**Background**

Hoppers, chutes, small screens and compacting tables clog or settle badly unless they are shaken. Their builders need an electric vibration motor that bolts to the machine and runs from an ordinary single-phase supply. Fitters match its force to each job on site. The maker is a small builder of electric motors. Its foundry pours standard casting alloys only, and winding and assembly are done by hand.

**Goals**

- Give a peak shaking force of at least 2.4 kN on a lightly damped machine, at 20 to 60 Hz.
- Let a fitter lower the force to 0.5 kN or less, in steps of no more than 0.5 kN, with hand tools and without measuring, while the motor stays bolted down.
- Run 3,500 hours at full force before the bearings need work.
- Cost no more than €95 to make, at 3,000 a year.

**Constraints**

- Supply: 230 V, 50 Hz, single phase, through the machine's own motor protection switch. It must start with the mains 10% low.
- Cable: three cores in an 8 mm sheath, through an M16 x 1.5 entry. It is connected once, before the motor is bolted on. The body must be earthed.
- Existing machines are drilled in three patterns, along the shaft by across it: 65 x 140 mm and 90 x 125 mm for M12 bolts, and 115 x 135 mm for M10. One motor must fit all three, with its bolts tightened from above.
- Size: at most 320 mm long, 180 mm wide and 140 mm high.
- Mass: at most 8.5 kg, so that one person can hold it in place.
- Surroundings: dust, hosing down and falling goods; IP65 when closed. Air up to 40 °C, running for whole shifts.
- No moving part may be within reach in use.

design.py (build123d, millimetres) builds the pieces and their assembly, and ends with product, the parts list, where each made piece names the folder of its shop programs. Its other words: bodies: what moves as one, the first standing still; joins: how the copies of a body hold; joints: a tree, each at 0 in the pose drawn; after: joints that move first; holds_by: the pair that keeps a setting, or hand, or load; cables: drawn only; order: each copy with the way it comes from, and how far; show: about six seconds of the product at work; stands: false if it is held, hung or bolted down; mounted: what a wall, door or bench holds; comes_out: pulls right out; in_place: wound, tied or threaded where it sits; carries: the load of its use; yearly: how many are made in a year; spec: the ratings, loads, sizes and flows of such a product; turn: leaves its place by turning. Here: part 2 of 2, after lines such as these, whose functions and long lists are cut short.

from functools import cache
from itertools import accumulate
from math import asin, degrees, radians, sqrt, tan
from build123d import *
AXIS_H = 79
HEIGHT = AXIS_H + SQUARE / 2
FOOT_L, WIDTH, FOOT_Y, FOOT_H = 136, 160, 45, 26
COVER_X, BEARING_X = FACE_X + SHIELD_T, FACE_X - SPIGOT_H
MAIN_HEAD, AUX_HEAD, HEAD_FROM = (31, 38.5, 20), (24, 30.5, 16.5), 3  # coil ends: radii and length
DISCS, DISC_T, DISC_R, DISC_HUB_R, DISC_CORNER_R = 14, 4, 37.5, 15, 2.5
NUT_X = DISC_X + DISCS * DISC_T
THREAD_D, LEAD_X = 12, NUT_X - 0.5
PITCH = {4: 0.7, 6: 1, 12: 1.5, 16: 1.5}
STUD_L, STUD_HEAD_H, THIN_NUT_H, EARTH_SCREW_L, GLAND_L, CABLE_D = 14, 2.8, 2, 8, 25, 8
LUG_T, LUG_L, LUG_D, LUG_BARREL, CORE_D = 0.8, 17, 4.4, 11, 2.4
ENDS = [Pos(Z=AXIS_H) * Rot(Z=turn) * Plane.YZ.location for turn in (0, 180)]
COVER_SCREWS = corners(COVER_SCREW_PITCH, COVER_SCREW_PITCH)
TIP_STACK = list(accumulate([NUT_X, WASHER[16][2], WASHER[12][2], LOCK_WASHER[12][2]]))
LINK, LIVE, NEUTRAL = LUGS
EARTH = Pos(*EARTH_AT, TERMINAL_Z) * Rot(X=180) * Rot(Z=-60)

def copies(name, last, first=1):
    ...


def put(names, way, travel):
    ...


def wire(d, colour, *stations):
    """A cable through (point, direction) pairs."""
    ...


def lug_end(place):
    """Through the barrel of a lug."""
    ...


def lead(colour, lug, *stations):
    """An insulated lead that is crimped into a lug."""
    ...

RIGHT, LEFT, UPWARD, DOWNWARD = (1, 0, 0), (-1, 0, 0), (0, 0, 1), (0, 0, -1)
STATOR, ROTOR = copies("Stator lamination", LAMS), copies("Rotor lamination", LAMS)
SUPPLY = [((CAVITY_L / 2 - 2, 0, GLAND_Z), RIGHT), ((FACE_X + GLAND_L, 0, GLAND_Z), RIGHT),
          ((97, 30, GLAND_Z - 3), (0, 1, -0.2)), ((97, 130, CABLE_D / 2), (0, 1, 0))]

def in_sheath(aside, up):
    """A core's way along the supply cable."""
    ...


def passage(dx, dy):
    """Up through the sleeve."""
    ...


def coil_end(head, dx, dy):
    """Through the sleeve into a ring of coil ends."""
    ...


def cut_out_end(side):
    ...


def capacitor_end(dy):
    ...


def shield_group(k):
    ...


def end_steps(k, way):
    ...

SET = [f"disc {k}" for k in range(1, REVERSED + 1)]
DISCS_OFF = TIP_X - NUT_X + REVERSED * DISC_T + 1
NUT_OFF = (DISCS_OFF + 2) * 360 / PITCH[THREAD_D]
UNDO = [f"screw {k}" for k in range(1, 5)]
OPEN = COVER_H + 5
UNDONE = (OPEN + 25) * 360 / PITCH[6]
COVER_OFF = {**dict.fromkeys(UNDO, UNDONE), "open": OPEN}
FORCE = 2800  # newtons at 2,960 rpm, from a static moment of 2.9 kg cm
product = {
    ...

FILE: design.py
    "joints": [{"name": "spin", "type": "hinge", "on": "frame", "moves": "rotor", "at": [0, 0, AXIS_H], "axis": RIGHT},
               # The force is set by taking off cover and nut and reversing discs; the other end is set alike, but has no joints here
               {"name": "open", "type": "slide", "on": "frame", "moves": "cover", "at": [-COVER_X, 0, AXIS_H], "axis": LEFT, "range": [0, OPEN],
                "comes_out": True, "after": dict.fromkeys(UNDO, UNDONE), "holds_by": ["Cover screw-5", "Cover-2"]},
               {"name": "nut", "type": "screw", "on": "rotor", "moves": "nut", "at": [-TIP_STACK[3], 0, AXIS_H], "axis": LEFT, "pitch": PITCH[THREAD_D],
                "range": [0, NUT_OFF], "comes_out": True, "after": COVER_OFF},
               *[{"name": name, "type": "turn-slide", "on": "rotor", "moves": name, "at": [-NUT_X, 0, AXIS_H], "axis": LEFT,
                  "range": {"slide": [0, DISCS_OFF], "turn": [0, 180]}, "comes_out": True,
                  "after": {**COVER_OFF, "nut": NUT_OFF, **{f"{outer}.slide": DISCS_OFF for outer in SET[:k + 1]}}} for k, name in enumerate(SET)],
               *[{"name": name, "type": "screw", "on": "frame", "moves": name, "at": list((ENDS[1] * Pos(*at, COVER_X)).position), "axis": LEFT,
                  "pitch": PITCH[6], "range": [0, UNDONE], "comes_out": True} for name, at in zip(UNDO, COVER_SCREWS)]],
    "cables": [
        wire(CABLE_D, "black rubber", *SUPPLY),
        wire(CORE_D, "black plastic", *lug_end(LIVE[1]), *in_sheath(1.5, 0)),
        wire(CORE_D, "blue plastic", *lug_end(NEUTRAL[2]), ((10, -29, 10), RIGHT), ((28, -14, 10), (1, 1, 0.2)), *in_sheath(-1, -1.5)),
        wire(CORE_D, "green plastic", *lug_end(EARTH), *in_sheath(-1, 1.5)),
        # Live passes the cut-out and feeds both windings; the main one returns to neutral directly, the auxiliary one through the capacitor
        lead("black plastic", LIVE[0], ((-24, -11, 16), LEFT), *passage(1.3, 0), ((-43, -11.5, 40.5), LEFT),
             ((-45.5, -11.5, 47), UPWARD), (cut_out_end(1), (0, 1, 0))),
        wire(1.4, "black plastic", (cut_out_end(-1), (0, -1, 0)), ((-42, -14, 51), (0, -1, -1))),
        wire(1.4, "black plastic", (cut_out_end(-1), (0, -1, 0)), ((-40, -13, 55), RIGHT)),
        lead("blue plastic", NEUTRAL[0], ((-39, -19, 17), (0, 1, 1)), *coil_end(MAIN_HEAD, -0.7, -1.1)),
        lead("red plastic", LINK[0], ((-39, -7, 17), UPWARD), *passage(-0.7, 1.1), ((-43, -9, 40), LEFT), ((-45.5, -14, 46), UPWARD), ((-40.5, -16, 57), RIGHT)),
        lead("red plastic", LINK[1], capacitor_end(-4)),
        lead("blue plastic", NEUTRAL[1], ((-35, -7, 8.5), (0, 1, -1)), ((-38, 14, 10), (0, 1, 0.2)), capacitor_end(2)),
    ],
    "order": [
        {"put": ["Housing-1"]},
        {"group": "stator", "steps": [{"put": STATOR[:1]}, *[put([name], RIGHT, 5) for name in STATOR[1:]],
                                      {"put": ["Main winding-1"], "in_place": "wound"}, {"put": ["Auxiliary winding-1"], "in_place": "wound"},
                                      put(["Thermal cut-out-1"], LEFT, 10)]},
        put(["Stator screw-1", "Lead sleeve-1"], DOWNWARD, 45), put(["@stator"], RIGHT, 110),
        put(["Capacitor-1"], DOWNWARD, 40), {"put": ["Potting resin-1"], "in_place": "poured"}, put(["Cable gland-1"], RIGHT, 30),
        {"group": "rotor", "steps": [{"put": ROTOR[:1]}, *[put([name], RIGHT, 5) for name in ROTOR[1:]],
                                     put(["Rotor cage-1"], RIGHT, 70),  # it is cast in place
                                     put(["Shaft-1"], RIGHT, 180)]},
        shield_group(2), put(["@shield 2"], LEFT, 30), put(copies("Shield screw", 4, 3), LEFT, 30),
        put(["@rotor"], RIGHT, 210),
        shield_group(1), put(["@shield 1"], RIGHT, 100), put(copies("Shield screw", 2), RIGHT, 30),
        {"group": "board", "steps": [{"put": ["Terminal board-1"]}, put(copies("Terminal stud", 6), UPWARD, 25), put(copies("Base nut", 6), DOWNWARD, 15)]},
        put(["@board"], DOWNWARD, 40), put(copies("Terminal lock washer", 6, 5), DOWNWARD, 40), put(copies("Board screw", 2), DOWNWARD, 40),
        *[put(names, DOWNWARD, 30) for names in (
            copies("Terminal washer", 3), *[[name] for name in copies("Ring lug", 8)], copies("Terminal washer", 7, 4),
            copies("Terminal lock washer", 4), [*copies("Terminal nut", 3), "Earth screw-1"])],
        *end_steps(1, RIGHT), *end_steps(2, LEFT),
        put(["Lid gasket-1"], DOWNWARD, 20), put(["Lid-1"], DOWNWARD, 20), put(copies("Lid screw", 4), DOWNWARD, 25),
        put(["Rating plate-1"], UPWARD, 10),
    ],
    "show": [{"move": dict.fromkeys(UNDO, UNDONE), "seconds": 1}, {"move": {"open": OPEN}, "seconds": 1},
             {"move": {"spin": 2160}, "seconds": 4, "steady": True}],
    "stands": False,
    "mounted": ["Housing-1"],
    "carries": [{"on": [f"Bearing outer ring-{k}"], "newtons": FORCE / 2, "way": [0, 1, 0]} for k in (1, 2)],

    "spec": {"volts": 230, "watts": 250, "ip": 65, "grams": 7400, "size": [None, WIDTH, HEIGHT],
             "mates": [["Housing-1", "M16x1.5"]],
             "loads": [{"on": f"Unbalance disc-{k * DISCS - DISCS // 2}", "newtons": FORCE / 2, "way": DOWNWARD} for k in (1, 2)]},
}
